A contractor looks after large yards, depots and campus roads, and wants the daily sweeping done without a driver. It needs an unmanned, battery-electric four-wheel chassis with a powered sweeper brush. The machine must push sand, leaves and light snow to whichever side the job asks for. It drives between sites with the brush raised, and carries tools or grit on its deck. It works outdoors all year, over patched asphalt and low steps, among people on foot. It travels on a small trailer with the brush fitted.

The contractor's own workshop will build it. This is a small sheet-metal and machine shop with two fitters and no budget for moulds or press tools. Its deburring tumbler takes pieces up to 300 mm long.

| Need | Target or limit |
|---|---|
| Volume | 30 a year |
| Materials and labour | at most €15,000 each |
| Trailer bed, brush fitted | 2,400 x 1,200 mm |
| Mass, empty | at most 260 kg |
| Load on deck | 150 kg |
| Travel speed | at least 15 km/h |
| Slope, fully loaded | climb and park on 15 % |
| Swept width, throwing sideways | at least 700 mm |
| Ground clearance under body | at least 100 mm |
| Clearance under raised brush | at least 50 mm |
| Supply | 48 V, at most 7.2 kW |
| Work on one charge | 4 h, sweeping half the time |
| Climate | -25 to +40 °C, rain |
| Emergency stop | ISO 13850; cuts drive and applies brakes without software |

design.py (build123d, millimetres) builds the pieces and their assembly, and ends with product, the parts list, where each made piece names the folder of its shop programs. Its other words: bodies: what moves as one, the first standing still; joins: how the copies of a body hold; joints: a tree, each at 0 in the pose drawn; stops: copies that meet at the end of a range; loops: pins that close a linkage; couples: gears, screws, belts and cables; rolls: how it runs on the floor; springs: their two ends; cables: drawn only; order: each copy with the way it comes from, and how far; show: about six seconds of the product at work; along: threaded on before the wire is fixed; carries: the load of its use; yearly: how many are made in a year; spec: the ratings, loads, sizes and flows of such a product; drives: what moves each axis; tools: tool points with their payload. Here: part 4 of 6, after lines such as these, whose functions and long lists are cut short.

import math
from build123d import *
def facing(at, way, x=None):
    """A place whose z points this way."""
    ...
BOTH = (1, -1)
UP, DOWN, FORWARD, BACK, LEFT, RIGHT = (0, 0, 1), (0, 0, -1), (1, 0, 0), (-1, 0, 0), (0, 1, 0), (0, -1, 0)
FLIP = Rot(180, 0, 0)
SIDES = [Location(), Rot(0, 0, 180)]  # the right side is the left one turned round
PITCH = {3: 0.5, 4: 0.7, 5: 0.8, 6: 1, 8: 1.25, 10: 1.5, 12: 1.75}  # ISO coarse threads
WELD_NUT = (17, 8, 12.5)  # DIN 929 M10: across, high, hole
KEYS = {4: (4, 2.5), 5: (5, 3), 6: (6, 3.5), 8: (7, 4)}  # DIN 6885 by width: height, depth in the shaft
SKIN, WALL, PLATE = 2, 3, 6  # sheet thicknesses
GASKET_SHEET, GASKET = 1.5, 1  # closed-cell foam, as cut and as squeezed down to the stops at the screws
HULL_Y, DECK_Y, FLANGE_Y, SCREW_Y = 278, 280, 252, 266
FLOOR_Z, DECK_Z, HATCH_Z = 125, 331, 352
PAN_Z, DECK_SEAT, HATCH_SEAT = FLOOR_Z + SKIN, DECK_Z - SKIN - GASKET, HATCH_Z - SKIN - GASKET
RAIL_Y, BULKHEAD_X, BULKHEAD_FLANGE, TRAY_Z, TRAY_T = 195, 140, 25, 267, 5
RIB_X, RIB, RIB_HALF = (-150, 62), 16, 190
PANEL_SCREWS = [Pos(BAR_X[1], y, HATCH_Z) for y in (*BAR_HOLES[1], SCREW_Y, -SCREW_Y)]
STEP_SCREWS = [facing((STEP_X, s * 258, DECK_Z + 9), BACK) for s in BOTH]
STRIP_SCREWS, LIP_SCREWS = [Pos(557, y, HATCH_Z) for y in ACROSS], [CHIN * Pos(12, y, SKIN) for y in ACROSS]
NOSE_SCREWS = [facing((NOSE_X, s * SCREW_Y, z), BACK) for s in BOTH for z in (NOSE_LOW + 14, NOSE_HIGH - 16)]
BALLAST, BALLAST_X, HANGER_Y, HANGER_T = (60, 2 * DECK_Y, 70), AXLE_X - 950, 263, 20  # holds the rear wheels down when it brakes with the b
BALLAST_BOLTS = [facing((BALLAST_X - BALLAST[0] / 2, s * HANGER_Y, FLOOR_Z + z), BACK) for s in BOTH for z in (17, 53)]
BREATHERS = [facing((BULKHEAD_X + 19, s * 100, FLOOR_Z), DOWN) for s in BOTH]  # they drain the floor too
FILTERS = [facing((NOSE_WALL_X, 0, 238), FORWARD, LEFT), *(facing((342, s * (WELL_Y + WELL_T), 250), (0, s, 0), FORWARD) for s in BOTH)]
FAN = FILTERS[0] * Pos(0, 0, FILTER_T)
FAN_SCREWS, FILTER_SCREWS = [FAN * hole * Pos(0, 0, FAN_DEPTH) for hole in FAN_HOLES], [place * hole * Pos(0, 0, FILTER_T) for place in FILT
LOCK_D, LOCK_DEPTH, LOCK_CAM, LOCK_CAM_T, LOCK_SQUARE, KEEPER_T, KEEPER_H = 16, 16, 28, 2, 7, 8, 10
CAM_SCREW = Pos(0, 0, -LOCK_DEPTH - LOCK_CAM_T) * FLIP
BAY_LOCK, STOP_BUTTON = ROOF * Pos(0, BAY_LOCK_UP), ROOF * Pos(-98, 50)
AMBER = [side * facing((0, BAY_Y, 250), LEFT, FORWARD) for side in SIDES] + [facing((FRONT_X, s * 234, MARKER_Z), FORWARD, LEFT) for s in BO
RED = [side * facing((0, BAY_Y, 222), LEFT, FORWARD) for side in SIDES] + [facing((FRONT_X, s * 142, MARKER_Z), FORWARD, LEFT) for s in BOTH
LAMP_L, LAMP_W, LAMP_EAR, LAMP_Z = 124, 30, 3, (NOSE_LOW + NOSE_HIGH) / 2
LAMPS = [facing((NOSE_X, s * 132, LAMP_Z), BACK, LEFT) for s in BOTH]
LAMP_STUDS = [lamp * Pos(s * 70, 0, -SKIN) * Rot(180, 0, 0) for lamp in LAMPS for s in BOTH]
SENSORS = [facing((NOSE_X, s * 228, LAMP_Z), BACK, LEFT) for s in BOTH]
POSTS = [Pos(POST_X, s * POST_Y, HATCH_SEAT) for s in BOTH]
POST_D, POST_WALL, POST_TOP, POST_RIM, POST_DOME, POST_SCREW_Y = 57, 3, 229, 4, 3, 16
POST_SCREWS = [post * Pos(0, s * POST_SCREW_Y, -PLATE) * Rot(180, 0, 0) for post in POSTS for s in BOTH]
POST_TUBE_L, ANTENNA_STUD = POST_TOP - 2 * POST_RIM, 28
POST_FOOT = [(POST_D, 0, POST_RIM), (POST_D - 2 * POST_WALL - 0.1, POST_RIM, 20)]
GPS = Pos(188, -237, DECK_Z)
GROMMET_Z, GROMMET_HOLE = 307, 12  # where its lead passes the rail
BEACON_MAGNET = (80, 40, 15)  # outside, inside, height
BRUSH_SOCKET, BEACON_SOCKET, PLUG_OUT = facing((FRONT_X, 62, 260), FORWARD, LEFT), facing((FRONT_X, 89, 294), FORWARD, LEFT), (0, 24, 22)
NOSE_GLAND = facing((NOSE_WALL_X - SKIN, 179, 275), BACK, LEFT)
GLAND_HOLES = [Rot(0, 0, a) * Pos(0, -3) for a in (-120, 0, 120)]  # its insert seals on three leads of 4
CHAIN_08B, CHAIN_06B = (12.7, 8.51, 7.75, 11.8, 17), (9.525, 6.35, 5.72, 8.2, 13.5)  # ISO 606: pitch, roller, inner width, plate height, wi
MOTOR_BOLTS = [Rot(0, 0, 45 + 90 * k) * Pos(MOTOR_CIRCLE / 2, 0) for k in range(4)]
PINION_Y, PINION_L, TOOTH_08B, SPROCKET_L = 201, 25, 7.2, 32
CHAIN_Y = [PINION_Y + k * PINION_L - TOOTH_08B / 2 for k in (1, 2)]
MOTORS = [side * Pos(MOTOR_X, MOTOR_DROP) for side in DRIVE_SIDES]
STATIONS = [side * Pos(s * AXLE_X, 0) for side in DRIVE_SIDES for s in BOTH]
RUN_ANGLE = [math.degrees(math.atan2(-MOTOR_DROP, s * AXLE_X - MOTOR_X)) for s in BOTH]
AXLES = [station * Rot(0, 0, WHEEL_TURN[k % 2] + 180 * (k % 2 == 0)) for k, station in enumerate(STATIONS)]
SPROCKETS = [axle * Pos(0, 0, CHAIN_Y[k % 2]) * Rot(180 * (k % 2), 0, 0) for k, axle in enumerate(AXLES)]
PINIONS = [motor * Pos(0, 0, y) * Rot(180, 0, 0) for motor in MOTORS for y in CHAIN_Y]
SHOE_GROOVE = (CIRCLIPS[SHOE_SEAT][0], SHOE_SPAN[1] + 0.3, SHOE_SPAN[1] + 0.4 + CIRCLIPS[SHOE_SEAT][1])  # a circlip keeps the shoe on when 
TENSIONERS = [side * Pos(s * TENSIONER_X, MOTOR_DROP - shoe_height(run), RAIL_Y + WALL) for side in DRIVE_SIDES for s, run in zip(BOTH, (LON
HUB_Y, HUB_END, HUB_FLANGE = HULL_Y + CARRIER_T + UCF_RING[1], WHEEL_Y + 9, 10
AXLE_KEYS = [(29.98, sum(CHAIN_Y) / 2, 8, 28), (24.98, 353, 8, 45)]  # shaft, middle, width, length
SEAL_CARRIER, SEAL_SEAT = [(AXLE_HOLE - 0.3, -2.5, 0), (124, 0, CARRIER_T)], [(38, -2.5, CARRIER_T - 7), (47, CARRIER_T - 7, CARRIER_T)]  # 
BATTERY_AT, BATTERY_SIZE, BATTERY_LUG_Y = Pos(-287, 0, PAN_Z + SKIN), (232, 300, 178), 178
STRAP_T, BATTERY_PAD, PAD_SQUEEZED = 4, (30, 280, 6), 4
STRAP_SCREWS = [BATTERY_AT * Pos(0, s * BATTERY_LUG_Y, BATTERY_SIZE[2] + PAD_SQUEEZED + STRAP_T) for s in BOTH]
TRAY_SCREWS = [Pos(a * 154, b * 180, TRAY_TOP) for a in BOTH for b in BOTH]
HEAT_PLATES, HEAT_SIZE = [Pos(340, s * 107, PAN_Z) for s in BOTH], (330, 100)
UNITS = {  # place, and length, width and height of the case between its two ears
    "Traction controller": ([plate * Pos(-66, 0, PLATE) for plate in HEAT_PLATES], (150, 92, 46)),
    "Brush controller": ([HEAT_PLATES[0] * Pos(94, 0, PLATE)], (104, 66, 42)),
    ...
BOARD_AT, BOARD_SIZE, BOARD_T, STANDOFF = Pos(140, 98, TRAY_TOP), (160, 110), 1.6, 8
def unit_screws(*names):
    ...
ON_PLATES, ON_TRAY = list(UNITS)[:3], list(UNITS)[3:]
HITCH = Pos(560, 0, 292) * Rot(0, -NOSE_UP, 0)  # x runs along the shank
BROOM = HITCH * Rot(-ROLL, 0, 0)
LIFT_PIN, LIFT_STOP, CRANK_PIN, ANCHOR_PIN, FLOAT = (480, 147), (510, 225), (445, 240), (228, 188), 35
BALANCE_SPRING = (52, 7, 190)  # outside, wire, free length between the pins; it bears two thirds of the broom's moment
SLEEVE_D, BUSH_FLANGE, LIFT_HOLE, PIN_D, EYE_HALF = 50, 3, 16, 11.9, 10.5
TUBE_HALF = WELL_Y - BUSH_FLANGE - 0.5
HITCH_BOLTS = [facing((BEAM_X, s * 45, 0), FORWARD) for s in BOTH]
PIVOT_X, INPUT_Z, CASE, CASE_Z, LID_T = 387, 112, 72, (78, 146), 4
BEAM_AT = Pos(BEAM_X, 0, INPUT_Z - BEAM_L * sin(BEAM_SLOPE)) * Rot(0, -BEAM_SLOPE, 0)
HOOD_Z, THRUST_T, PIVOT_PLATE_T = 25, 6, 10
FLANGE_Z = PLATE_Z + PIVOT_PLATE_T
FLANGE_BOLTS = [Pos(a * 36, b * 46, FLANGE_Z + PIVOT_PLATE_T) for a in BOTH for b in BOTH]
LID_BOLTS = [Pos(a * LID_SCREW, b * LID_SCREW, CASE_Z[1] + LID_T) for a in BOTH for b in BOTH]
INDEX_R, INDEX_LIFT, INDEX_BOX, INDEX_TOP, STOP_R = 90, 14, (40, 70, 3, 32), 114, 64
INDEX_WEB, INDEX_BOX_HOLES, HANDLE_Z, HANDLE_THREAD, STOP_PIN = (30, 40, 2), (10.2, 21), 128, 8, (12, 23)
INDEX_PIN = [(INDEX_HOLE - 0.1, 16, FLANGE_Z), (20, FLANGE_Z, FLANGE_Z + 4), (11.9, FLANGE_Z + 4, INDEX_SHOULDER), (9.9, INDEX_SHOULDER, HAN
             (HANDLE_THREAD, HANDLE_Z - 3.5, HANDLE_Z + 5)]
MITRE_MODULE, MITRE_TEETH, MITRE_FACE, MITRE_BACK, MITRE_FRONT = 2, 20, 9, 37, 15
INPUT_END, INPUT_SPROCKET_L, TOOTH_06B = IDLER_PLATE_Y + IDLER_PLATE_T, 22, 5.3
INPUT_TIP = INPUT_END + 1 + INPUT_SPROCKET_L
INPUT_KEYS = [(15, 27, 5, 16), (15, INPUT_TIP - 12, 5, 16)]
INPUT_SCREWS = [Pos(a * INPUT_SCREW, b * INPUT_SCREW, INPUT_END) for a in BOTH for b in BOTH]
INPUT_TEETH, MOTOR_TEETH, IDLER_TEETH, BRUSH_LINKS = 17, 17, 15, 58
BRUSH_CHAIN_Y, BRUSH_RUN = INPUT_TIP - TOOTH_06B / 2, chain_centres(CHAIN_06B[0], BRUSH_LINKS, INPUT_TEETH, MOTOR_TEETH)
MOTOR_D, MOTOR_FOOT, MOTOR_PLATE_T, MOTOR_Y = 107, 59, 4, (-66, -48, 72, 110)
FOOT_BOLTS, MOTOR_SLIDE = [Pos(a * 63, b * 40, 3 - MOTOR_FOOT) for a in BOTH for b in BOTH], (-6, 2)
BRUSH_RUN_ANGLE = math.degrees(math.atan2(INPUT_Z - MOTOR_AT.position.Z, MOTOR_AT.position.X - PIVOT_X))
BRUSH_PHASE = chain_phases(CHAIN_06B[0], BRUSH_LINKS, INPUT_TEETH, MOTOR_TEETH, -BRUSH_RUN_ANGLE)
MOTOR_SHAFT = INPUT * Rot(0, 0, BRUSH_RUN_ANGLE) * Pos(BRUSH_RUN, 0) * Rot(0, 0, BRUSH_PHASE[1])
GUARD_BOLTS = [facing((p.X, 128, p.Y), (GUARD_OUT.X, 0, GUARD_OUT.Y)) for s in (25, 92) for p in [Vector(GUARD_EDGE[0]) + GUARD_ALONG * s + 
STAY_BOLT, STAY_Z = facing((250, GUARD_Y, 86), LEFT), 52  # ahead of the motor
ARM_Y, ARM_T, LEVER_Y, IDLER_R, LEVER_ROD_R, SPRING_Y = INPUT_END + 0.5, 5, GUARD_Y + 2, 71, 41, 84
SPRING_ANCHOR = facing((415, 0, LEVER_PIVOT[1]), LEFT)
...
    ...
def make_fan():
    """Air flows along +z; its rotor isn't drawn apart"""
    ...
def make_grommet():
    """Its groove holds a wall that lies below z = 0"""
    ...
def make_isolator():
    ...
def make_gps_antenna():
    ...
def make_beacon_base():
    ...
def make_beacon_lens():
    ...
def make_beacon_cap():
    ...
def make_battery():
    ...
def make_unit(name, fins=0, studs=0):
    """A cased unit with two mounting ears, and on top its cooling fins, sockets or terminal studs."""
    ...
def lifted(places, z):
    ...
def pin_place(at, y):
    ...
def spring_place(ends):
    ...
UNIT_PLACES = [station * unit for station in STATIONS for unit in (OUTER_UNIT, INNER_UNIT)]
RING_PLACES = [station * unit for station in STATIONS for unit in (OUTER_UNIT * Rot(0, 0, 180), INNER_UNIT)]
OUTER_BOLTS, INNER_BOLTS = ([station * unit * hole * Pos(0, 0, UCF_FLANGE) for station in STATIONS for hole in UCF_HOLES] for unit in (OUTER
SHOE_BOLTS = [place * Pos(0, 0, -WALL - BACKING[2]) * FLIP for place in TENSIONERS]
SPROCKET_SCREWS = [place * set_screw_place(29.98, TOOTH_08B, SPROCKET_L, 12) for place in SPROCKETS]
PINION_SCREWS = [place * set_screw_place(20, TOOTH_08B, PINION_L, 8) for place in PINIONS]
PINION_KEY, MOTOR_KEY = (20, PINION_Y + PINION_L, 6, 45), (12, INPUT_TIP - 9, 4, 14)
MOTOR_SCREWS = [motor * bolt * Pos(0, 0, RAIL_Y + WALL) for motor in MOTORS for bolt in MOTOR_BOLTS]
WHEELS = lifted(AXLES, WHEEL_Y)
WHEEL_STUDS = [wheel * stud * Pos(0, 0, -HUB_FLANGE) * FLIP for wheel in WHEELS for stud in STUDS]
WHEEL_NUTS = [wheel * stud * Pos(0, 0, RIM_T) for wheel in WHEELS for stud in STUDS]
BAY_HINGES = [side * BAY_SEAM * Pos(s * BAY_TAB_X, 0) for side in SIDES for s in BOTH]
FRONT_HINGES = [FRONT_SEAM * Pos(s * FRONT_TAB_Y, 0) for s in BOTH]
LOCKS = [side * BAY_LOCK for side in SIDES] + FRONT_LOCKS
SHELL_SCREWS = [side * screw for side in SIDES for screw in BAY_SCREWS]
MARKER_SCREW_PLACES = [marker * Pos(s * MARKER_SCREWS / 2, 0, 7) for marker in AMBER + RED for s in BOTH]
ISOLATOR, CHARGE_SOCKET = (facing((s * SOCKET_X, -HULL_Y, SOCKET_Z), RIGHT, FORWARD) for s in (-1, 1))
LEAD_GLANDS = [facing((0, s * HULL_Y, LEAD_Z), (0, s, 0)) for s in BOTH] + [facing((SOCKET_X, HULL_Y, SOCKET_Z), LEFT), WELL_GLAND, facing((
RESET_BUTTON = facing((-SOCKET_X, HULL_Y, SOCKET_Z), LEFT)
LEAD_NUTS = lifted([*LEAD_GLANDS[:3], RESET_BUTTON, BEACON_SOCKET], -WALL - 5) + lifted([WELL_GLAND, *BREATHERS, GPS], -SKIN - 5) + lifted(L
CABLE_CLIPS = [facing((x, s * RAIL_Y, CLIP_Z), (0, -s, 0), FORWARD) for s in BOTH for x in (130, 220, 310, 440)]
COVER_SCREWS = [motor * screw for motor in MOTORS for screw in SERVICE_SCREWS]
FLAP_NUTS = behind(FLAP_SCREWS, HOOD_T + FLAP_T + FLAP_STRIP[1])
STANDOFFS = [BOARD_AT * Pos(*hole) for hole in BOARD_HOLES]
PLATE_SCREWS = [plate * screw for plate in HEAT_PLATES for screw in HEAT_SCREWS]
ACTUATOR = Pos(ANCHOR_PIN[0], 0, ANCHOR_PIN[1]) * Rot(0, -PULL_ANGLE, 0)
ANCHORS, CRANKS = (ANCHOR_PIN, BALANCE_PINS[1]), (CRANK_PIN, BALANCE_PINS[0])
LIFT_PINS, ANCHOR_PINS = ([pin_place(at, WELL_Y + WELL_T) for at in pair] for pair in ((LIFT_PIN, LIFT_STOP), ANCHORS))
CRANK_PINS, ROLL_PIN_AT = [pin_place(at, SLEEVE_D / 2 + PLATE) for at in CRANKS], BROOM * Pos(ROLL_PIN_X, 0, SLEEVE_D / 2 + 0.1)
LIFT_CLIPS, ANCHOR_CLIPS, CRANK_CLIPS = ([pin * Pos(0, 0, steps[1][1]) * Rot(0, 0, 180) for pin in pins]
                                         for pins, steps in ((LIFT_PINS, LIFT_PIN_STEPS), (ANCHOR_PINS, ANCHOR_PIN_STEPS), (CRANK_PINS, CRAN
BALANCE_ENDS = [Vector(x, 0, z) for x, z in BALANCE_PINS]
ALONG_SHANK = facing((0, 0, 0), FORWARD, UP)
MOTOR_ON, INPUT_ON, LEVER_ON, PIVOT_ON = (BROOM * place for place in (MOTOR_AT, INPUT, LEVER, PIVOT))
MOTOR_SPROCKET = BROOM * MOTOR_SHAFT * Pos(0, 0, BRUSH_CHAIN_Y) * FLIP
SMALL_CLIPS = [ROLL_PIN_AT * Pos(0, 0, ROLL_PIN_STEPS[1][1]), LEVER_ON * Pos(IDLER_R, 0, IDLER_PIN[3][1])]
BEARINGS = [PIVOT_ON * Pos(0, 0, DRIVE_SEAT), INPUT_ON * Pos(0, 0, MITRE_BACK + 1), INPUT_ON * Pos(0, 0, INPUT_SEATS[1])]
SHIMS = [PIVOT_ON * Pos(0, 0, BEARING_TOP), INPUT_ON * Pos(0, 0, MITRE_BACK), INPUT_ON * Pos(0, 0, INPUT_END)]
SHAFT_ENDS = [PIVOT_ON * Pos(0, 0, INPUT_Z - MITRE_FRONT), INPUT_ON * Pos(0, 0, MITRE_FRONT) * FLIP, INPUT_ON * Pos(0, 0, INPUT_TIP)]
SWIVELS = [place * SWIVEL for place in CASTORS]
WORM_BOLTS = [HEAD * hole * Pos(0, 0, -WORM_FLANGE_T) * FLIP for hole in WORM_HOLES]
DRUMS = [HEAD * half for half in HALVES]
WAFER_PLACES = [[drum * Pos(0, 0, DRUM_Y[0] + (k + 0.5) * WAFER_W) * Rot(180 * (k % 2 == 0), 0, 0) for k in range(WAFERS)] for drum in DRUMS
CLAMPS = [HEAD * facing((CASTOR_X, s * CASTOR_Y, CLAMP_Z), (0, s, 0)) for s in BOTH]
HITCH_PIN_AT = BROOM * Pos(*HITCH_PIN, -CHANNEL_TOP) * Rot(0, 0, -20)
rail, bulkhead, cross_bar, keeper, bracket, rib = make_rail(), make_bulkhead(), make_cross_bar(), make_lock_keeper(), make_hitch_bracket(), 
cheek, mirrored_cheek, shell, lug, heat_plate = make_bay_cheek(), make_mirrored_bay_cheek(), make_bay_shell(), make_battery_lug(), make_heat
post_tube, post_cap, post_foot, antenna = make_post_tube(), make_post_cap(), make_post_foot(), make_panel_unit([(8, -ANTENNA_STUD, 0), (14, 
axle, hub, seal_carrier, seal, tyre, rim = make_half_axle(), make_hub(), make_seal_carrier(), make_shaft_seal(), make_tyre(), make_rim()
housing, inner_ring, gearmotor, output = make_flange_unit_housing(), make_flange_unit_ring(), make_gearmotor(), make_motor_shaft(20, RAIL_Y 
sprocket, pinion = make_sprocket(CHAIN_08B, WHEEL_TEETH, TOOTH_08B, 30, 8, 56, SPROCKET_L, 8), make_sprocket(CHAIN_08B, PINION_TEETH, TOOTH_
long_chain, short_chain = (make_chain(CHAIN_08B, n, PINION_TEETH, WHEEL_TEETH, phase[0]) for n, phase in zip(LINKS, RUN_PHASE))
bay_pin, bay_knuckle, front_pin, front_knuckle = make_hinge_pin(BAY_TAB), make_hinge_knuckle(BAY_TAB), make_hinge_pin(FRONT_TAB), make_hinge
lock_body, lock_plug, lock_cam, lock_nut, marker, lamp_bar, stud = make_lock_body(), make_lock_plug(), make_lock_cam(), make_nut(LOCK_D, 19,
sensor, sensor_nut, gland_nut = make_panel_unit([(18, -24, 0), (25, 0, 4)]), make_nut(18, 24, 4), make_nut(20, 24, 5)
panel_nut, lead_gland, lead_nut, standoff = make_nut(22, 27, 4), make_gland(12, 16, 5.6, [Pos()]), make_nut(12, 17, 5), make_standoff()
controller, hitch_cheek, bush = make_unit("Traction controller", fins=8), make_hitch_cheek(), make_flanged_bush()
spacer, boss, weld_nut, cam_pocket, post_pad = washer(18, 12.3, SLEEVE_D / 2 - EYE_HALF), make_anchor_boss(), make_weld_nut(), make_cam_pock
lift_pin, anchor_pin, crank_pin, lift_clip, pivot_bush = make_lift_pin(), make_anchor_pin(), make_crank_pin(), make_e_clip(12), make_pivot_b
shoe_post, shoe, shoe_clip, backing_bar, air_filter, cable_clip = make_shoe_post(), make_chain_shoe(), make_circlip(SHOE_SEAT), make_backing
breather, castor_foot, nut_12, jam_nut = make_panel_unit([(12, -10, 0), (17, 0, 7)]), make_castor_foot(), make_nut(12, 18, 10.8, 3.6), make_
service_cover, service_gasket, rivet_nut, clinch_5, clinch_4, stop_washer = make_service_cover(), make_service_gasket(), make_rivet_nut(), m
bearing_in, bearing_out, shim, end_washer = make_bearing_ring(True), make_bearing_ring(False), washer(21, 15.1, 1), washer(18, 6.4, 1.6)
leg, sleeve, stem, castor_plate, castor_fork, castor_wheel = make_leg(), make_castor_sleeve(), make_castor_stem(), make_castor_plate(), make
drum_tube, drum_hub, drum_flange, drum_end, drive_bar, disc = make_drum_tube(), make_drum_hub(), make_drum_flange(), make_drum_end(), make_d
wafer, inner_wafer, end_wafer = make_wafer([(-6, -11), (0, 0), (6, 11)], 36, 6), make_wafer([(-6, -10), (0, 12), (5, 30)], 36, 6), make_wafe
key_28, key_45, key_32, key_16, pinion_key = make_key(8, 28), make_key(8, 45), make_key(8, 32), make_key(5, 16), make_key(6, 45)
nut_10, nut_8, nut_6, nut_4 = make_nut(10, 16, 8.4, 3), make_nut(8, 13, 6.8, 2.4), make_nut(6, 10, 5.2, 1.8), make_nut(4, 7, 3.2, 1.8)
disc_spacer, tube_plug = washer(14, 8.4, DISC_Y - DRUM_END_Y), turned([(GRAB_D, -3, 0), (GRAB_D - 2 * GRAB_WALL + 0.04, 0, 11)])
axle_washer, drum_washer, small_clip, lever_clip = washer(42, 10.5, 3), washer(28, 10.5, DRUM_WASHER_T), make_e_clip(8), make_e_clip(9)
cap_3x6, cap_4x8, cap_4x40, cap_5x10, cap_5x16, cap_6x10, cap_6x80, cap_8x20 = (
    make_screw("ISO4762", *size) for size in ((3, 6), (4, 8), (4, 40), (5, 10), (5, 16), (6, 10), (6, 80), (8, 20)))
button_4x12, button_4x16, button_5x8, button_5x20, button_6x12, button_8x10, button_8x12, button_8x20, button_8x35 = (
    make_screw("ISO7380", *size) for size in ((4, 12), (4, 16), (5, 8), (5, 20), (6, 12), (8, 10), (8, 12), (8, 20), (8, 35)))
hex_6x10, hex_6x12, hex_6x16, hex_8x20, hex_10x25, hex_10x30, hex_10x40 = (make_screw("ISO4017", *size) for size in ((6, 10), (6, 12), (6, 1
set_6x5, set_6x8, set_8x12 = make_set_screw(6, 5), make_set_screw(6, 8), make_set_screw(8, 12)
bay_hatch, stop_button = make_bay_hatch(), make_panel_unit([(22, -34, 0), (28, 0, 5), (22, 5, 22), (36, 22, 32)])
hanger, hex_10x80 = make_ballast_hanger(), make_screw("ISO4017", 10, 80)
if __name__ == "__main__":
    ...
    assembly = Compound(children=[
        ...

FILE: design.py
        *[place * clinch_4 for places in MARKER_NUTS.values() for place in places],  # Marker nut
        *[place * clinch_4 for place in FAN_NUTS["Nose wall-1"]],  # Fan nut
        *[place * weld_nut for places in WELD_NUTS.values() for place in places],  # Weld nut
        *[place * service_gasket for place in MOTORS],  # Service gasket
        *[place * service_cover for place in MOTORS],  # Service cover
        *[place * cap_5x16 for place in COVER_SCREWS],  # Cover screw
        BATTERY_AT * Pos(0, 0, -SKIN) * make_battery_tray(),  # Battery tray-1
        *[screw * Pos(0, 0, -STRAP_T) * side * lug for screw, side in zip(STRAP_SCREWS, SIDES)],  # Battery lug
        *[side * cheek for side in SIDES],  # Bay cheek
        *[side * mirrored_cheek for side in SIDES],  # Mirrored bay cheek
        *[side * shell for side in SIDES],  # Bay shell
        *[place * button_5x8 for place in SHELL_SCREWS],  # Bay screw
        *[side * bay_hatch for side in SIDES],  # Bay hatch
        *[place * bay_pin for place in BAY_HINGES],  # Bay hinge pin
        *[place * bay_knuckle for place in BAY_HINGES],  # Bay hinge knuckle
        *[place * front_pin for place in FRONT_HINGES],  # Front hinge pin
        *[place * front_knuckle for place in FRONT_HINGES],  # Front hinge knuckle
        *[place * lock_body for place in LOCKS],  # Lock body
        *[place * lock_plug for place in LOCKS],  # Lock plug
        *[place * Pos(0, 0, -SKIN - 3) * lock_nut for place in LOCKS],  # Lock nut
        *[place * lock_cam for place in LOCKS],  # Lock cam
        *[place * CAM_SCREW * button_5x8 for place in LOCKS],  # Cam screw
        Pos(0, 0, DECK_SEAT) * make_deck_gasket(),  # Deck gasket-1
        Pos(0, 0, HATCH_SEAT) * make_front_gasket(),  # Front gasket-1
        Location() * make_deck(),  # Deck-1
        *[Pos(x, 0, DECK_Z - SKIN) * rib for x in RIB_X],  # Deck rib
        Location() * make_front_panel(),  # Front panel-1
        Location() * make_front_hatch(),  # Front hatch-1
        Location() * make_front_strip(),  # Front strip-1
        Location() * make_nose_panel(),  # Nose panel-1
        *[Pos(0, s * HANGER_Y, 0) * hanger for s in BOTH],  # Ballast hanger
        Location() * make_ballast(),  # Ballast-1
        *[place * hex_10x80 for place in BALLAST_BOLTS],  # Ballast bolt
        *[place * stop_washer for place in lifted(LOCK_SCREWS + BAR_SCREWS, -SKIN - GASKET)],  # Stop washer
        *[place * cap_5x16 for place in EDGE_SCREWS + PANEL_SCREWS[2:] + STRIP_SCREWS],  # Deck screw
        *[place * cap_5x10 for place in SLOPE_SCREWS + LOCK_SCREWS + BAR_SCREWS + STEP_SCREWS],  # Short deck screw
        *[place * cap_5x10 for place in NOSE_SCREWS + LIP_SCREWS],  # Nose screw
        *[place * post_foot for place in POSTS],  # Post foot
        *[place * post_tube for place in lifted(POSTS, POST_RIM)],  # Post tube
        *[place * post_cap for place in lifted(POSTS, POST_RIM + POST_TUBE_L)],  # Post cap
        *[place * antenna for place in lifted(POSTS, POST_FOOT[1][2])],  # Antenna
        *[place * button_5x20 for place in POST_SCREWS],  # Post screw
        GPS * make_gps_antenna(),  # Satellite antenna-1
        *[place * lamp_bar for place in LAMPS],  # Lamp bar
        *[place * stud for place in LAMP_STUDS],  # Lamp stud
        *[place * nut_4 for place in lifted(LAMP_STUDS, LAMP_EAR)],  # Lamp nut
        *[place * sensor for place in SENSORS],  # Range sensor
        *[place * Pos(0, 0, -SKIN - 4) * sensor_nut for place in SENSORS],  # Sensor nut
        *[place * marker for place in AMBER],  # Amber marker
        *[place * marker for place in RED],  # Red marker
        *[place * button_4x12 for place in MARKER_SCREW_PLACES],  # Marker screw
        *[side * STOP_BUTTON * stop_button for side in SIDES],  # Stop button
        ISOLATOR * make_isolator(),  # Isolator-1
        CHARGE_SOCKET * make_charge_socket(),  # Charge socket-1
        *[place * panel_nut for place in (STOP_BUTTON * Pos(0, 0, -SKIN - 4), ISOLATOR, CHARGE_SOCKET * Pos(0, 0, -WALL - 4), SIDES[1] * STOP_BUTTON * Pos(0, 0, -SKIN - 4))],  # Panel nut
        NOSE_GLAND * make_gland(20, 24, 4.2, GLAND_HOLES),  # Gland-1
        BRUSH_SOCKET * make_socket(20),  # Brush socket-1
        BRUSH_SOCKET * make_plug(20),  # Brush plug-1
        BEACON_SOCKET * make_socket(12),  # Beacon socket-1
        BEACON_SOCKET * make_plug(12),  # Beacon plug-1
        *[place * gland_nut for place in lifted([BRUSH_SOCKET], -WALL - 5) + lifted([NOSE_GLAND], -SKIN - 5)],  # Gland nut
        *[place * lead_gland for place in LEAD_GLANDS],  # Lead gland
        RESET_BUTTON * make_panel_unit([(12, -16, 0), (17, 0, 3), (10, 3, 6)]),  # Reset button-1
        *[place * breather for place in BREATHERS],  # Breather
        *[place * lead_nut for place in LEAD_NUTS],  # Lead gland nut
        *[place * cable_clip for place in CABLE_CLIPS],  # Cable clip
        facing((GPS.position.X, -RAIL_Y, GROMMET_Z), LEFT) * make_grommet(),  # Grommet-1
        *[place * air_filter for place in FILTERS],  # Air filter
        FAN * make_fan(),  # Fan-1
        *[place * cap_4x40 for place in FAN_SCREWS],  # Fan screw
        *[place * button_4x16 for place in FILTER_SCREWS],  # Filter screw
        *[place * axle for place in AXLES],  # Half axle
        *[place * key_place(*AXLE_KEYS[0]) * key_28 for place in AXLES],  # Sprocket key
        *[place * key_place(*AXLE_KEYS[1]) * key_45 for place in AXLES],  # Hub key
        *[place * sprocket for place in SPROCKETS],  # Wheel sprocket
        *[place * set_8x12 for place in SPROCKET_SCREWS],  # Sprocket screw
        *[place * seal_carrier for place in lifted(STATIONS, HULL_Y)],  # Seal carrier
        *[place * seal for place in lifted(STATIONS, HULL_Y + SEAL_SEAT[1][1])],  # Axle seal
        *[place * housing for place in UNIT_PLACES],  # Flange bearing
        *[place * inner_ring for place in RING_PLACES],  # Flange bearing ring
        *[place * GRUB_AT * set_6x5 for place in RING_PLACES],  # Ring screw
        *[place * hex_10x40 for place in OUTER_BOLTS],  # Outer bearing bolt
        *[place * hex_10x30 for place in INNER_BOLTS],  # Inner bearing bolt
        *[place * hub for place in AXLES],  # Hub
        *[place * hex_10x25 for place in WHEEL_STUDS],  # Wheel stud
        *[place * axle_washer for place in lifted(AXLES, HUB_END)],  # Axle washer
        *[place * hex_10x25 for place in lifted(AXLES, HUB_END + 3)],  # Axle bolt
        *[place * rim for place in WHEELS],  # Rim
        *[place * Rot(180 * (k // 2), 0, 0) * tyre for k, place in enumerate(WHEELS)],  # Tyre
        *[place * nut_10 for place in WHEEL_NUTS],  # Wheel nut
        *[place * gearmotor for place in lifted(MOTORS, RAIL_Y)],  # Gearmotor
        *[place * output for place in MOTORS],  # Gearmotor shaft
        *[place * cap_8x20 for place in MOTOR_SCREWS],  # Gearmotor screw
        *[place * key_place(*PINION_KEY) * pinion_key for place in MOTORS],  # Pinion key
        *[place * pinion for place in PINIONS],  # Drive pinion
        *[place * set_6x8 for place in PINION_SCREWS],  # Pinion screw
        *[place * Pos(0, 0, CHAIN_Y[0]) * Rot(0, 0, RUN_ANGLE[0]) * long_chain for place in MOTORS],  # Long chain
        *[place * Pos(0, 0, CHAIN_Y[1]) * Rot(0, 0, RUN_ANGLE[1]) * short_chain for place in MOTORS],  # Short chain
        *[place * shoe_post for place in TENSIONERS],  # Shoe post
        *[place * shoe for place in TENSIONERS],  # Chain shoe
        *[place * shoe_clip for place in lifted(TENSIONERS, SHOE_GROOVE[1])],  # Shoe clip
        *[place * backing_bar for place in lifted(TENSIONERS, -WALL)],  # Backing bar
        *[place * hex_10x30 for place in SHOE_BOLTS],  # Shoe bolt
        BATTERY_AT * make_battery(),  # Battery-1
        BATTERY_AT * Pos(0, 0, BATTERY_SIZE[2] + PAD_SQUEEZED) * make_battery_pad(),  # Battery pad-1
        BATTERY_AT * Pos(0, 0, BATTERY_SIZE[2] + PAD_SQUEEZED) * make_battery_strap(),  # Battery strap-1
        *[place * cap_6x10 for place in STRAP_SCREWS],  # Strap screw
        *[place * heat_plate for place in HEAT_PLATES],  # Heat plate
        *[place * button_5x8 for place in PLATE_SCREWS],  # Plate screw
        *[place * controller for place in UNITS["Traction controller"][0]],  # Traction controller
        UNITS["Brush controller"][0][0] * make_unit("Brush controller", fins=6),  # Brush controller-1
        UNITS["Converter"][0][0] * make_unit("Converter", fins=6),  # Converter-1
        Location() * make_equipment_tray(),  # Equipment tray-1
        *[place * cap_5x10 for place in TRAY_SCREWS],  # Tray screw
        UNITS["Main fuse"][0][0] * make_unit("Main fuse", studs=2),  # Main fuse-1
        UNITS["Charge fuse"][0][0] * make_unit("Charge fuse", studs=2),  # Charge fuse-1
        UNITS["Converter fuse"][0][0] * make_unit("Converter fuse", studs=2),  # Converter fuse-1
        UNITS["Contactor"][0][0] * make_unit("Contactor", studs=2),  # Contactor-1
        UNITS["Fuse box"][0][0] * make_unit("Fuse box", studs=4),  # Fuse box-1
        UNITS["Busbar"][0][0] * make_unit("Busbar", studs=5),  # Busbar-1
        UNITS["Computer"][0][0] * make_unit("Computer", fins=8),  # Computer-1
        UNITS["Modem"][0][0] * make_unit("Modem"),  # Modem-1
        UNITS["Safety relay"][0][0] * make_unit("Safety relay"),  # Safety relay-1
        *[place * cap_4x8 for place in unit_screws(*ON_PLATES, *ON_TRAY)],  # Unit screw
        *[place * standoff for place in STANDOFFS],  # Standoff
        BOARD_AT * Pos(0, 0, STANDOFF) * make_control_board(),  # Control board-1
        *[place * cap_3x6 for place in lifted(STANDOFFS, STANDOFF + BOARD_T)],  # Board screw
        HITCH * ALONG_SHANK * make_hitch_sleeve(),  # Hitch sleeve-1
        *[Pos(0, s * (SLEEVE_D + PLATE) / 2, 0) * hitch_cheek for s in BOTH],  # Hitch cheek
        pin_place(LIFT_PIN, 0) * make_pivot_tube(),  # Pivot tube-1
        *[pin_place(LIFT_PIN, s * TUBE_HALF) * Rot(90 - 90 * s, 0, 0) * bush for s in BOTH],  # Lift bush
        *[place * lift_pin for place in LIFT_PINS],  # Lift pin
        *[place * lift_clip for place in LIFT_CLIPS],  # Lift clip
        spring_place(BALANCE_ENDS) * make_extension_spring(BALANCE_SPRING, BALANCE_ENDS, (BALANCE_SPRING[0] - BALANCE_SPRING[1]) / 2, PIN_D),  # Balance spring-1
        ACTUATOR * make_actuator(),  # Actuator-1
        ACTUATOR * make_actuator_rod(),  # Actuator rod-1
        *[place * anchor_pin for place in ANCHOR_PINS],  # Anchor pin
        *[place * crank_pin for place in CRANK_PINS],  # Crank pin
        *[place * lever_clip for place in ANCHOR_CLIPS + CRANK_CLIPS],  # Anchor clip
        *[pin_place(at, s * (EYE_HALF - 0.25)) * Rot(90 - 90 * s, 0, 0) * spacer for at in CRANKS for s in BOTH],  # Crank spacer
        ROLL_PIN_AT * make_roll_pin(),  # Roll pin-1
        *[place * small_clip for place in SMALL_CLIPS],  # Pin clip
        BROOM * ALONG_SHANK * make_shank(),  # Shank-1
        BROOM * make_hitch_bar(),  # Hitch bar-1
        *[BROOM * place * hex_10x30 for place in HITCH_BOLTS],  # Hitch bolt
        HITCH_PIN_AT * make_clevis_pin(),  # Hitch pin-1
        HITCH_PIN_AT * Pos(0, 0, 50.5) * make_r_clip(),  # R-clip-1
        BROOM * make_channel(),  # Channel-1
        BROOM * make_beam_plate(),  # Beam plate-1
        BROOM * BEAM_AT * make_beam(),  # Beam-1
        MOTOR_ON * make_motor_plate(),  # Motor plate-1
        BROOM * make_guard_stay(),  # Guard stay-1
        PIVOT_ON * make_bevel_case(),  # Bevel case-1

        PIVOT_ON * make_case_lid(),  # Case lid-1
        *[PIVOT_ON * place * hex_6x12 for place in LID_BOLTS],  # Lid bolt
        PIVOT_ON * make_neck(),  # Neck-1
        PIVOT_ON * make_neck_flange(),  # Neck flange-1
        PIVOT_ON * make_pivot_plate(),  # Pivot plate-1
        *[PIVOT_ON * place * hex_8x20 for place in FLANGE_BOLTS],  # Flange bolt
        PIVOT_ON * make_index_web().moved(Pos(0, 0, INDEX_TOP - 6 - INDEX_WEB[1] / 2)),  # Index web-1
        PIVOT_ON * Pos(INDEX_R, 0, INDEX_TOP - INDEX_BOX[1] / 2) * Rot(0, 0, 90) * make_index_box(),  # Index box-1
        PIVOT_ON * Pos(INDEX_R, 0) * make_index_pin(),  # Index pin-1
        PIVOT_ON * Pos(INDEX_R, 0, FLANGE_Z + 4) * make_index_spring(),  # Index spring-1
        PIVOT_ON * Pos(INDEX_R, 0, HANDLE_Z) * Rot(0, 0, 30) * ALONG_SHANK * make_index_handle(),  # Index handle-1
        INPUT_ON * make_input_housing(),  # Input housing-1
        INPUT_ON * make_input_shaft(),  # Input shaft-1
        *[INPUT_ON * place * cap_6x80 for place in INPUT_SCREWS],  # Housing screw
        PIVOT_ON * make_drive_shaft(),  # Drive shaft-1
        *[place * bearing_in for place in BEARINGS],  # Bearing inner
        *[place * bearing_out for place in BEARINGS],  # Bearing outer
        *[place * shim for place in SHIMS],  # Shim
        *[place * key_16 for place in [PIVOT_ON * key_place(*DRIVE_KEYS[1])] + [INPUT_ON * key_place(*key) for key in INPUT_KEYS]],  # Gear key
        PIVOT_ON * key_place(*DRIVE_KEYS[0]) * make_key(5, 20),  # Worm key-1
        PIVOT_ON * Pos(0, 0, INPUT_Z) * make_mitre_gear(0),  # Driven mitre gear-1
        INPUT_ON * FLIP * make_mitre_gear(180 / MITRE_TEETH),  # Driving mitre gear-1
        *[place * end_washer for place in SHAFT_ENDS],  # End washer
        *[place * button_6x12 for place in lifted(SHAFT_ENDS, 1.6)],  # End screw
        INPUT_ON * Pos(0, 0, BRUSH_CHAIN_Y) * FLIP * make_sprocket(CHAIN_06B, INPUT_TEETH, TOOTH_06B, 15, 5, 38, INPUT_SPROCKET_L),  # Input sprocket-1
        INPUT_ON * Pos(0, 0, BRUSH_CHAIN_Y) * Rot(0, 0, BRUSH_RUN_ANGLE) * make_chain(CHAIN_06B, BRUSH_LINKS, INPUT_TEETH, MOTOR_TEETH, BRUSH_PHASE[0]),  # Brush chain-1
        MOTOR_ON * make_brush_motor(),  # Brush motor-1
        MOTOR_ON * facing((0, MOTOR_Y[1], 0), RIGHT, FORWARD) * make_motor_cover(),  # Brush motor cover-1
        MOTOR_ON * facing((0, MOTOR_Y[2], 0), LEFT, FORWARD) * make_motor_head(),  # Brush motor head-1
        BROOM * MOTOR_SHAFT * make_motor_shaft(12, MOTOR_Y[3] - 30, INPUT_TIP + 2, MOTOR_KEY),  # Brush motor shaft-1
        BROOM * MOTOR_SHAFT * key_place(*MOTOR_KEY) * make_key(4, 14),  # Motor key-1
        MOTOR_SPROCKET * make_sprocket(CHAIN_06B, MOTOR_TEETH, TOOTH_06B, 12, 4, 30, 18, 5),  # Motor sprocket-1
        MOTOR_SPROCKET * set_screw_place(12, TOOTH_06B, 18, 8) * make_set_screw(5, 8),  # Motor sprocket screw-1
        *[MOTOR_ON * place * hex_6x16 for place in FOOT_BOLTS],  # Foot bolt
        *[MOTOR_ON * place * Pos(0, 0, -3 - MOTOR_PLATE_T) * FLIP * nut_6 for place in FOOT_BOLTS],  # Foot nut
        BROOM * make_idler_plate(),  # Idler plate-1
        BROOM * SPRING_ANCHOR * make_spring_pin(),  # Spring pin-1
        BROOM * make_guard(),  # Guard-1
        *[BROOM * place * hex_6x10 for place in (*GUARD_BOLTS, STAY_BOLT)],  # Guard bolt
        LEVER_ON * make_lever_shaft(),  # Lever shaft-1
        LEVER_ON * Pos(0, 0, ARM_Y) * make_idler_arm(),  # Idler arm-1
        LEVER_ON * Pos(LEVER_ROD_R, 0, ARM_Y) * make_lever_rod(),  # Lever rod-1
        LEVER_ON * Pos(IDLER_R, 0) * make_idler_pin(),  # Idler pin-1
        LEVER_ON * Pos(IDLER_R, 0, ARM_Y + ARM_T + 0.2) * washer(16, 10.3, 10),  # Idler spacer-1
        LEVER_ON * Pos(IDLER_R, 0, BRUSH_CHAIN_Y) * Rot(0, 0, IDLER_PHASE) * make_idler(),  # Idler-1
        LEVER_ON * Pos(0, 0, LEVER_Y) * make_lever(),  # Lever-1
        *[LEVER_ON * Pos(0, 0, y) * Rot(0, 0, 180) * lever_clip for y in LEVER_CLIPS],  # Lever clip
        BROOM * spring_place(SPRING_ENDS) * make_extension_spring(LEVER_SPRING, SPRING_ENDS, 7, HOOK_GROOVE[1][0]),  # Lever spring-1
        HEAD * make_column(),  # Column-1
        HEAD * make_column_foot(),  # Column foot-1
        *[HEAD * place * pivot_bush for place in (Pos(0, 0, COLUMN_TOP), Pos(0, 0, COLUMN_LOW) * FLIP)],  # Pivot bush
        HEAD * make_hood_carrier(),  # Hood carrier-1
        HEAD * Pos(STOP_R, 0, CARRIER_Z) * make_stop_pin(),  # Stop pin-1
        HEAD * Pos(0, 0, HOOD_Z) * make_thrust_washer(),  # Thrust washer-1
        PIVOT_ON * Pos(0, 0, CIRCLIP_Z) * washer(50, KING_PIN_D + 0.1, 1),  # Support washer-1
        PIVOT_ON * Pos(0, 0, CIRCLIP_Z - 1.75) * make_circlip(KING_PIN_D),  # Circlip-1
        HEAD * Pos(0, 0, SPINE_Z) * make_spine(),  # Spine-1
        *[HEAD * Pos(LEG_X, s * SPINE[0] / 2, SPINE_Z) * Rot(0, 0, 90 * s) * Rot(0, LEG_SLOPE, 0) * leg for s in BOTH],  # Leg
        *[HEAD * Pos(CASTOR_X, s * CASTOR_Y) * side * sleeve for s, side in zip(BOTH, SIDES)],  # Castor sleeve
        *[place * stem for place in CASTORS],  # Castor stem
        *[place * CASTOR_FOOT * castor_foot for place in CASTORS],  # Castor foot
        *[place * nut_12 for place in lifted(SWIVELS, CASTOR_FOOT_T)],  # Castor nut
        *[place * hex_8x20 for place in lifted(CLAMPS, STEM_D / 2 - STEM_SLOT[1] + 20)],  # Clamp bolt
        *[place * jam_nut for place in lifted(CLAMPS, CASTOR_SLEEVE[0][0] / 2)],  # Jam nut
        *[place * castor_plate for place in SWIVELS],  # Castor plate
        *[place * castor_fork for place in SWIVELS],  # Castor fork
        *[place * CASTOR_AXLE * castor_wheel for place in CASTORS],  # Castor wheel
        HEAD * make_hood(),  # Hood-1
        HEAD * make_handle_strip(),  # Handle strip-1
        HEAD * Pos(GRAB_X, 0) * make_grab_handle(),  # Grab handle-1
        *[HEAD * Pos(GRAB_X, s * GRAB_HALF, GRAB_Z[0]) * tube_plug for s in BOTH],  # Tube plug
        HEAD * make_flap(),  # Flap-1
        HEAD * SLOPE * Pos(FLAP_SCREW_X, 0, -HOOD_T - FLAP_T) * make_flap_strip(),  # Flap strip-1
        *[HEAD * place * button_8x10 for place in HOOD_SCREWS],  # Hood screw
        *[HEAD * place * button_8x12 for place in HANDLE_SCREWS],  # Handle screw
        *[HEAD * place * button_8x20 for place in FLAP_SCREWS],  # Flap screw
        *[HEAD * place * nut_8 for place in FLAP_NUTS],  # Flap nut
        HEAD * BEACON * make_beacon_base(),  # Beacon base-1
        HEAD * BEACON * washer(*BEACON_MAGNET),  # Beacon magnet-1
        HEAD * BEACON * make_beacon_lens(),  # Beacon lens-1
        HEAD * BEACON * make_beacon_cap(),  # Beacon cap-1
        HEAD * make_worm_case(),  # Worm gearbox-1
        PIVOT_ON * make_worm(),  # Worm-1
        HEAD * BRUSH * make_worm_wheel(),  # Worm wheel-1
        *[place * hex_6x16 for place in WORM_BOLTS],  # Gearbox screw
        HEAD * BRUSH * make_brush_shaft(),  # Brush shaft-1
        HEAD * BRUSH * key_place(*BRUSH_KEYS[0]) * make_key(8, 70),  # Wheel key-1
        *[HEAD * BRUSH * key_place(*key) * key_32 for key in BRUSH_KEYS[1:]],  # Drum key
        *[place * drum_hub for place in DRUMS],  # Drum hub
        *[place * drum_flange for place in lifted(DRUMS, DRUM_Y[0] - DRUM_PLATE_T[0])],  # Drum flange
        *[place * drum_tube for place in lifted(DRUMS, DRUM_Y[0])],  # Drum tube
        *[place * Pos(DRUM_D / 2, 0, DRUM_Y[0]) * drive_bar for place in DRUMS],  # Drive bar
        *[place * drum_end for place in lifted(DRUMS, DRUM_END_Y)],  # Drum end
        *[place * drum_washer for place in lifted(DRUMS, DRUM_END_Y)],  # Drum washer
        *[place * hex_10x25 for place in lifted(DRUMS, DRUM_END_Y + DRUM_WASHER_T)],  # Drum bolt
        *[places[0] * inner_wafer for places in WAFER_PLACES],  # Inner wafer
        *[place * wafer for places in WAFER_PLACES for place in places[1:-1]],  # Wafer
        *[places[-1] * end_wafer for places in WAFER_PLACES],  # End wafer
        *[place * Pos(0, s * DISC_BOLT) * disc_spacer for place in lifted(DRUMS, DRUM_END_Y) for s in BOTH],  # Disc spacer
        *[place * disc for place in DRUMS],  # End disc
        *[place * bolt * button_8x35 for place in DRUMS for bolt in DISC_BOLTS],  # Disc screw
    ])


# ================================================================ the product
BLACK, RED_PAINT, ZINC = "#1b1c1f paint", "#a01a22 paint", "zinc steel"
S235, S355, C45, FREE_CUTTING, ALUMINIUM, ACETAL = "mild steel S235", "structural steel S355", "steel C45", "free-cutting steel 11SMnPb30", "aluminium 6061-T6", "acetal (POM)"
PVC, RUBBER, FOAM, ALLOY_STEEL = "PVC", "rubber NR", "foam", "alloy steel 42CrMo4"


def made(material, finish, *names):
    return {name: {"folder": name.lower().replace(" ", "_"), "material": material, "finish": finish} for name in names}


def standard(size, *names, finish=ZINC):
    return {name: {"bought": size, "finish": finish} for name in names}


def sold(title, material, finish, grams, *threads):
    return {"bought": title, "material": material, "finish": finish, "grams": grams, **({"threads": list(threads)} if threads else {})}


def thread(d, place, length, male=False, pitch=None):
    """A thread that runs down from this place."""
    return {"male": male, "d": d, "pitch": pitch or PITCH[d], "from": list(place.position), "to": list((place * Pos(0, 0, -length)).position)}


def din_key(width, length):
    return sold(f"parallel key DIN6885 A {width} x {KEYS[width][0]} x {length}", C45, "steel", round(width * KEYS[width][0] * length * 0.0075, 1))


WHEEL = "ATV wheel, tubeless tyre 18 x 7 - 8 on a steel rim, 4 x 100"
FLANGE_UNIT = "square flange ball bearing, size 205, bore 25, sealed"
GEARMOTOR = "brushless motor 48 V 3 kW, 6 N m at 4800 rpm, 6000 rpm at most, with planetary gearbox 10:1, Hall sensors and spring-applied brake 4 N m, 12 V"
BRUSH_MOTOR = "dc motor 48 V 1 kW with gear head 2:1, 1500 rpm, 107 across, foot mounted"
WORM_GEARBOX = "worm gearbox size 050, 5:1, input IEC 71 B14, hollow shaft 25"
LINEAR_ACTUATOR = "electric linear actuator 12 V, 6000 N push and pull, 4 mm/s, stroke 30, self-locking, IP66, with end switches"
CASTOR = "swivel castor 100 x 30, rubber, stem M12 x 25, 70 kg"
BEACON_LAMP = "LED beacon 12 V 10 W, amber, with magnet base"
CAM_LOCK = "cam lock 16 x 16, quarter turn, keyed alike"
CONNECTORS = (("Brush", 20, "60 V 60 A"), ("Beacon", 12, "60 V 4 A"))

PIECES = {
    **made(S235, BLACK, "Belly", "Left wall", "Right wall", "Front wall", "Rail", "Bulkhead", "Cross bar", "Step bar", "Lock keeper", "Well roof", "Battery tray", "Battery lug", "Bay cheek",
           "Mirrored bay cheek", "Bay shell", "Deck", "Deck rib", "Front panel", "Front strip", "Nose panel", "Hitch cheek", "Anchor boss", "Nose wall", "Gutter", "Step ledge", "Cam pocket", "Post pad",
           "Service cover", "Ballast", "Ballast hanger"),
    **made(S355, BLACK, "Hitch bracket", "Hitch sleeve", "Pivot tube", "Bay hatch", "Front hatch"),
    **made(C45, ZINC, "Shoe post"),
    **made(S235, ZINC, "Battery strap", "Flap strip", "Backing bar"),
    **made(FOAM, "black foam", "Deck gasket", "Front gasket", "Service gasket", "Battery pad"),
    **made(PVC, "black plastic", "Post foot", "Post tube", "Post cap"),
    **made(C45, "steel", "Half axle", "Input shaft", "Drive shaft", "Brush shaft"),
    **made(C45, "blackened steel", "Hub"),
    **made(ALLOY_STEEL, ZINC, "Lift pin", "Anchor pin", "Crank pin", "Roll pin"),  # from quenched and tempered bar
    **made(ALUMINIUM, "aluminium", "Seal carrier", "Heat plate", "Equipment tray"),
    **made(ALUMINIUM, RED_PAINT, "Input housing"),
    **made("FR4", "green plastic", "Control board"),
    **made(S355, RED_PAINT, "Shank", "Column", "Neck", "Castor sleeve", "Drum hub", "Lever shaft", "Idler pin", "Spring pin", "Lever", "Stop pin"),
    **made(S235, RED_PAINT, "Hitch bar", "Channel", "Beam plate", "Beam", "Motor plate", "Guard stay", "Bevel case", "Case lid", "Neck flange", "Pivot plate", "Index web", "Index box", "Idler plate", "Guard", "Idler arm",
           "Lever rod", "Column foot", "Hood carrier", "Spine", "Leg", "Hood", "Handle strip", "Grab handle", "Drum flange", "Drum tube", "Drive bar", "Drum end", "End disc"),
    **made(ACETAL, "black plastic", "Thrust washer", "Chain shoe"),
    **made(S235, "blackened steel", "Castor stem", "Castor foot"),
    **made(ALLOY_STEEL, "blackened steel", "Index pin"),
    **made(FREE_CUTTING, ZINC, "Index handle"),
    **made("spring steel", "blackened steel", "Index spring"),
    **made(RUBBER, "#a89a74 rubber", "Flap"),
    **standard("ISO4762 M3x6", "Board screw"), **standard("ISO4762 M4x8", "Unit screw"), **standard("ISO7380 M4x16", "Filter screw"), **standard("ISO4762 M4x40", "Fan screw"),
    **standard("ISO4762 M5x10", "Short deck screw", "Nose screw", "Tray screw"),
    **standard("ISO4762 M5x16", "Deck screw", "Cover screw"), **standard("ISO7089 M5", "Stop washer"), **standard("CLINCH M5", "Clinch nut"), **standard("CLINCH M4", "Marker nut", "Fan nut"),
    **standard("ISO4762 M6x10", "Strap screw"), **standard("ISO4762 M6x80", "Housing screw"), **standard("ISO4762 M8x20", "Gearmotor screw"),
    **standard("ISO7380 M4x12", "Marker screw"), **standard("ISO7380 M5x8", "Bay screw", "Plate screw", "Cam screw"), **standard("ISO7380 M5x20", "Post screw"), **standard("ISO7380 M6x12", "End screw"),
    **standard("ISO7380 M8x10", "Hood screw"), **standard("ISO7380 M8x12", "Handle screw"), **standard("ISO7380 M8x20", "Flap screw"), **standard("ISO7380 M8x35", "Disc screw"),
    **standard("ISO4017 M6x10", "Guard bolt"), **standard("ISO4017 M6x12", "Lid bolt"), **standard("ISO4017 M6x16", "Foot bolt", "Gearbox screw"),
    **standard("ISO4017 M8x20", "Flange bolt", "Clamp bolt"), **standard("ISO4017 M10x25", "Wheel stud", "Axle bolt", "Drum bolt"),
    **standard("ISO4017 M10x30", "Inner bearing bolt", "Hitch bolt", "Shoe bolt"), **standard("ISO4017 M10x40", "Outer bearing bolt"), **standard("ISO4017 M10x80", "Ballast bolt"),
    **standard("ISO4026 M5x8", "Motor sprocket screw"), **standard("ISO4026 M6x5", "Ring screw"), **standard("ISO4026 M6x8", "Pinion screw"), **standard("ISO4026 M8x12", "Sprocket screw"),
    **standard("ISO10511 M4", "Lamp nut"), **standard("ISO7040 M6", "Foot nut"), **standard("ISO7040 M8", "Flap nut"), **standard("ISO7040 M10", "Wheel nut"),
    **standard("ISO7040 M12", "Castor nut"), **standard("ISO4035 M8", "Jam nut"),
    **standard("DIN6799 8", "Pin clip"), **standard("DIN6799 9", "Lever clip", "Anchor clip"), **standard("DIN6799 12", "Lift clip"), **standard("BEARING 6002", "Bearing inner", "Bearing outer", finish="bright steel"),
    "Sprocket key": din_key(8, 28), "Hub key": din_key(8, 45), "Pinion key": din_key(6, 45), "Gear key": din_key(5, 16), "Worm key": din_key(5, 20), "Motor key": din_key(4, 14),
    "Wheel key": din_key(8, 70), "Drum key": din_key(8, 32),
    "Rivet nut": sold("blind rivet nut M5, flat head, sheet 0.5-3, steel", "steel", ZINC, 2, thread(5, Pos(0, 0, -6.5), 5.5)),
    "Weld nut": sold("hexagon weld nut DIN929 M10, plain", S235, BLACK, 10, thread(10, Pos(0, 0, WELD_NUT[1]), WELD_NUT[1] + 1.1)),
    "Lamp stud": sold("weld stud ISO13918 PT M4 x 10, plain", S235, "steel", 1, thread(4, Pos(0, 0, 10), 9.2, True)),
    "Standoff": sold("hexagon standoff M3 x 8, male and female", "brass", "brass", 2, thread(3, Pos(), 5, True), thread(3, Pos(0, 0, STANDOFF), 6)),
    "Axle washer": sold("large washer 10.5 x 42 x 3", "steel", ZINC, 30), "Drum washer": sold("hardened washer DIN6340 10.5 x 28 x 4", "steel", ZINC, 16),
    "End washer": sold("large washer ISO7093 M6", "steel", ZINC, 3),
    "Shim": sold("shim ring DIN988 15 x 21 x 1", "steel", "steel", 1),  # thicknesses are chosen at assembly to set the gears' backlash
    "Support washer": sold("shim ring DIN988 40 x 50 x 1", "steel", "steel", 5),  # and this one to take up the head's end play
    "Circlip": sold("shaft circlip DIN 471 40 x 1.75, groove 37.5 x 1.85", "spring steel", "blackened steel", 6),
    "Shoe clip": sold("shaft circlip DIN 471 20 x 1.2, groove 19 x 1.3", "spring steel", "blackened steel", 1.3),
    "Crank spacer": sold("spacer sleeve 12.3 x 18 x 14.5", "nylon", "white plastic", 2), "Idler spacer": sold("spacer sleeve 10.3 x 16 x 10", "steel", ZINC, 9),
    "Disc spacer": sold("spacer sleeve 8.4 x 14 x 20", "steel", ZINC, 15), "Tube plug": sold("ribbed plug for round tube 22 x 2", "LDPE", "black plastic", 2),
    "Lift bush": sold("flanged sintered bush 16 x 22 x 16", "sintered bronze", "bronze", 26), "Pivot bush": sold("flanged composite bush 40 x 44 x 26, flange 53", "steel", "grey steel", 62),
    "Hitch pin": sold("clevis pin ISO2341 B 10 x 55", "steel", ZINC, 40), "R-clip": {**sold("R-clip 2.5 mm, DIN11024", "spring steel", ZINC, 5), "flexible": True},
    "Lever spring": {**sold("extension spring 2 x 19 with eyes, free length 88, 1.6 N/mm", "spring steel", "grey steel", 48), "flexible": True},
    "Balance spring": sold("extension spring 7 x 52 with eyes, free length 190, 15.8 N/mm, initial tension 200 N", "spring steel", ZINC, 850),
    "Bay hinge pin": sold("weld-on pin hinge 46 x 6", S235, BLACK, 7), "Bay hinge knuckle": sold("weld-on pin hinge 46 x 6", S235, BLACK, 8),
    "Front hinge pin": sold("weld-on pin hinge 66 x 6", S235, BLACK, 8), "Front hinge knuckle": sold("weld-on pin hinge 66 x 6", S235, BLACK, 15),
    "Lock body": sold(CAM_LOCK, "zinc", "chrome", 16, thread(LOCK_D, Pos(), LOCK_DEPTH - 0.5, True, 1)), "Lock plug": sold(CAM_LOCK, "zinc", "chrome", 10, thread(5, CAM_SCREW, 10)),
    "Lock cam": sold("straight cam 28 for a lock, square 7", "steel", ZINC, 6),
    "Lock nut": sold("panel nut M16 x 1", "steel", ZINC, 3, thread(LOCK_D, Pos(0, 0, 3), 3, pitch=1)),
    "Panel nut": sold("panel nut M22 x 1", "nylon", "black plastic", 2, thread(22, Pos(0, 0, 4), 4, pitch=1)),
    "Sensor nut": sold("panel nut M18 x 1", "nylon", "black plastic", 1, thread(18, Pos(0, 0, 4), 4, pitch=1)),
    "Gland": sold("cable gland M20 x 1.5 with a sealing insert for three leads of 4, nylon, IP68", "nylon", "black plastic", 10, thread(20, Pos(), 10, True, 1.5)),
    **{f"{name} socket": sold(f"round panel socket M{d} x 1.5, two poles, keyed, {rating}, IP67", "PA6", "black plastic", 2 * d, thread(d, Pos(), 12, True, 1.5), thread(d, Pos(0, 0, 13), 10, True, 1.5))
       for name, d, rating in CONNECTORS},
    **{f"{name} plug": sold(f"angled plug with a ring M{d} x 1.5, two poles, keyed, {rating}, IP67", "PA6", "black plastic", 3 * d, thread(d, Pos(0, 0, 13), 9, pitch=1.5)) for name, d, rating in CONNECTORS},
    "Grommet": sold("open grommet for a 12 hole in a 3 wall, bore 4", "rubber", "black rubber", 1),
    "Cable clip": sold("self-adhesive cable clip for a lead of 3", "nylon", "black plastic", 1),
    "Fan": sold("axial fan 92 x 92 x 25, 12 V 2.6 W, 87 m3/h", "PBT", "black plastic", 85),
    "Air filter": sold("fan filter 92, louvred, with mat, IP54", "ABS", "black plastic", 35),
    "Gland nut": sold("gland locknut M20 x 1.5", "nylon", "black plastic", 2, thread(20, Pos(0, 0, 5), 5, pitch=1.5)),
    "Lead gland": sold("cable gland M12 x 1.5, nylon, IP68", "nylon", "black plastic", 4, thread(12, Pos(), 10, True, 1.5)),
    "Lead gland nut": sold("gland locknut M12 x 1.5", "nylon", "black plastic", 1, thread(12, Pos(0, 0, 5), 5, pitch=1.5)),
    "Axle seal": sold("rotary shaft seal 30 x 47 x 7, type A", "rubber NBR", "black rubber", 12),
    "Rim": sold(WHEEL, "steel", BLACK, 1900), "Tyre": sold(WHEEL, "rubber", "#2b2b2b rubber", 3800),
    "Flange bearing": sold(FLANGE_UNIT, "cast iron", "#20402c paint", 745), "Flange bearing ring": sold(FLANGE_UNIT, "bearing steel 100Cr6", "bright steel", 86, thread(6, GRUB_AT, 5)),
    "Wheel sprocket": sold("sprocket 08B-1, 34 teeth, bore 30, keyway 8", C45, "steel", 1080, thread(8, set_screw_place(30, TOOTH_08B, SPROCKET_L, 13), 13)),
    "Drive pinion": sold("sprocket 08B-1, 13 teeth, bore 20, keyway 6", C45, "steel", 190, thread(6, set_screw_place(20, TOOTH_08B, PINION_L, 8.5), 8.5)),
    "Input sprocket": sold("sprocket 06B-1, 17 teeth, bore 15, keyway 5", C45, "steel", 180),
    "Motor sprocket": sold("sprocket 06B-1, 17 teeth, bore 12, keyway 4", C45, "steel", 135, thread(5, set_screw_place(12, TOOTH_06B, 18, 9), 9)),
    "Long chain": sold("roller chain 08B-1, 96 pitches", "steel", "grey steel", 850), "Short chain": sold("roller chain 08B-1, 74 pitches", "steel", "grey steel", 655),
    "Brush chain": sold("roller chain 06B-1, sealed and greased for life, 58 pitches", "steel", "grey steel", 240),
    "Idler": sold("idler sprocket 06B-1, 15 teeth, on a sealed ball bearing, bore 10", C45, "blackened steel", 75),
    "Driving mitre gear": sold("mitre gear, module 2, 20 teeth, hardened, bore 15, keyway at a gap", C45, "steel", 120),
    "Driven mitre gear": sold("mitre gear, module 2, 20 teeth, hardened, bore 15, keyway at a tooth", C45, "steel", 120),
    "Gearmotor": sold(GEARMOTOR, "aluminium", "dark grey paint", 8300, *(thread(8, bolt, 18) for bolt in MOTOR_BOLTS)), "Gearmotor shaft": sold(GEARMOTOR, "steel", "steel", 250),
    "Brush motor": sold(BRUSH_MOTOR, "steel", BLACK, 3900), "Brush motor cover": sold(BRUSH_MOTOR, "aluminium", "aluminium", 250),
    "Brush motor head": sold(BRUSH_MOTOR, "aluminium", "aluminium", 600), "Brush motor shaft": sold(BRUSH_MOTOR, "steel", "steel", 45),
    "Worm gearbox": sold(WORM_GEARBOX, "aluminium", RED_PAINT, 2200),
    "Worm": sold(WORM_GEARBOX, "steel", "steel", 550), "Worm wheel": sold(WORM_GEARBOX, "bronze", "bronze", 750),
    "Wafer": sold("brush wafer 120 x 450, polypropylene bristles", "PP", "#3d4449 plastic", 330),
    "Inner wafer": sold("conical brush wafer 120 x 450, polypropylene bristles", "PP", "#3d4449 plastic", 340),
    "End wafer": sold("edge brush wafer 120 x 450, dense polypropylene bristles", "PP", "#4a5258 plastic", 380),
    "Castor plate": sold(CASTOR, "steel", ZINC, 130, thread(12, Pos(0, 0, 25), 25, True)), "Castor fork": sold(CASTOR, "steel", ZINC, 220), "Castor wheel": sold(CASTOR, "rubber", "black rubber", 200),
    "Actuator": sold(LINEAR_ACTUATOR, "aluminium", "aluminium", 1900), "Actuator rod": sold(LINEAR_ACTUATOR, "stainless steel", "bright steel", 200),
    "Beacon base": sold(BEACON_LAMP, "ABS", "black plastic", 150), "Beacon magnet": sold(BEACON_LAMP, "ferrite magnet", "dark grey paint", 275),
    "Beacon lens": sold(BEACON_LAMP, "PC", "#ff7a10 plastic", 50), "Beacon cap": sold(BEACON_LAMP, "aluminium", "#d8d6cc paint", 90),
    "Lamp bar": sold("LED lamp bar 12 V 9 W, white, IP67", "PC", "white plastic", 140),
    "Amber marker": sold("LED marker lamp 12 V 1 W, amber", "PC", "#f0a018 plastic", 25), "Red marker": sold("LED marker lamp 12 V 1 W, red", "PC", "#e02028 plastic", 25),
    "Range sensor": sold("ultrasonic range sensor M18, 12 V, output 0 to 5 V, IP67", "PBT", "black plastic", 20, thread(18, Pos(), 24, True, 1)),
    "Stop button": sold("emergency stop button 22 mm, 36 mm head, twist release, 2 NC", "PA6", "#d81e28 plastic", 45, thread(22, Pos(), 34, True, 1)),
    "Isolator": sold("battery isolator switch 48 V 200 A", "PA6", "#c0281e plastic", 150, thread(22, Pos(0, 0, 12), 12 + WALL, True, 1)),
    "Reset button": sold("push button M12 x 1.5, momentary, 1 NO, IP67", "PA6", "#2050c0 plastic", 8, thread(12, Pos(), 16, True, 1.5)),
    "Safety relay": sold("safety relay 12 V, two channels with cross-fault detection, monitored reset, 3 NO 6 A, PL e", "PA6", "#e8c020 plastic", 160),
    "Charge socket": sold("angled charging socket, two shrouded poles, keyed, 60 V 50 A", "PA6", "black plastic", 60, thread(22, Pos(), 34, True, 1)),
    "Antenna": sold("radio antenna, hollow stud M8", "ABS", "black plastic", 30, thread(8, Pos(), ANTENNA_STUD, True)),
    "Satellite antenna": sold("GNSS patch antenna with hollow stud M12 x 1.5 and sealing ring, IP67", "ABS", "black plastic", 45, thread(12, Pos(), 10, True, 1.5)),
    "Breather": sold("drain and breather plug M12 x 1.5, IP66", "nylon", "black plastic", 3, thread(12, Pos(), 10, True, 1.5)),
    "Battery": sold("lithium battery pack 48 V 50 Ah, with BMS protection, thermistor and heater", "aluminium", "#24508c paint", 20000),
    "Traction controller": sold("brushless motor controller 48 V, 75 A, 190 A peak, with enable input and separately fed brake output", "aluminium", "aluminium", 1100),
    "Brush controller": sold("dc motor controller 48 V, 30 A, 60 A peak, with enable input", "aluminium", "aluminium", 420),
    "Converter": sold("dc-dc converter 48 V to 12 V, 20 A, fused", "aluminium", "aluminium", 400),
    "Main fuse": sold("fuse holder with ANL fuse 150 A 80 V", "PA6", "black plastic", 110),
    "Charge fuse": sold("fuse holder with MIDI fuse 60 A 58 V", "PA6", "black plastic", 35), "Converter fuse": sold("fuse holder with fuse 10 A 58 V", "PA6", "black plastic", 35),
    "Contactor": sold("contactor 48 V 200 A with mirror contact and switched precharge, coils 12 V", "PA6", "black plastic", 400),
    "Fuse box": sold("fuse box 58 V, branch fuses 80 A, 80 A and 40 A", "PA6", "#c0281e plastic", 220),
    "Busbar": sold("negative busbar 250 A, five studs", "brass", "black plastic", 160),
    "Computer": sold("fanless computer with neural-network module, 12 V 25 W", "aluminium", "dark grey paint", 600),
    "Modem": sold("LTE modem, radio link and GNSS receiver, 12 V 6 W", "aluminium", "grey paint", 220),
}
PIECES["Index pin"]["threads"] = [thread(HANDLE_THREAD, Pos(0, 0, INDEX_PIN[-1][2]), 8.5, True)]
PIECES["Index handle"]["threads"] = [thread(HANDLE_THREAD, facing((6, 0, 0), FORWARD), 12)]


def one(*names):
    return [f"{name}-1" for name in names]


def some(name, first, count=1):
    return [f"{name}-{k}" for k in range(first, first + count)]


def share(k, **counts):
    """The copies that belong to the k-th of several like groups, counted from 0; each name says how many a group has."""
    return [copy for name, n in counts.items() for copy in some(name.replace("_", " "), k * n + 1, n)]


def nuts_in(name, table):
    """For each piece of sheet, the copies of that nut which sit in it, with their places."""
    numbers = iter(range(1, 1000))
    return {sheet: [(f"{name}-{next(numbers)}", place) for place in places] for sheet, places in table.items()}


def pairs(how, *names):
    """Joins the first copy to each of the others."""
    return [[names[0], other, how] for other in names[1:]]


def way(place, local=UP):
    return [round(v, 6) for v in (place * Pos(*local)).position - place.position]
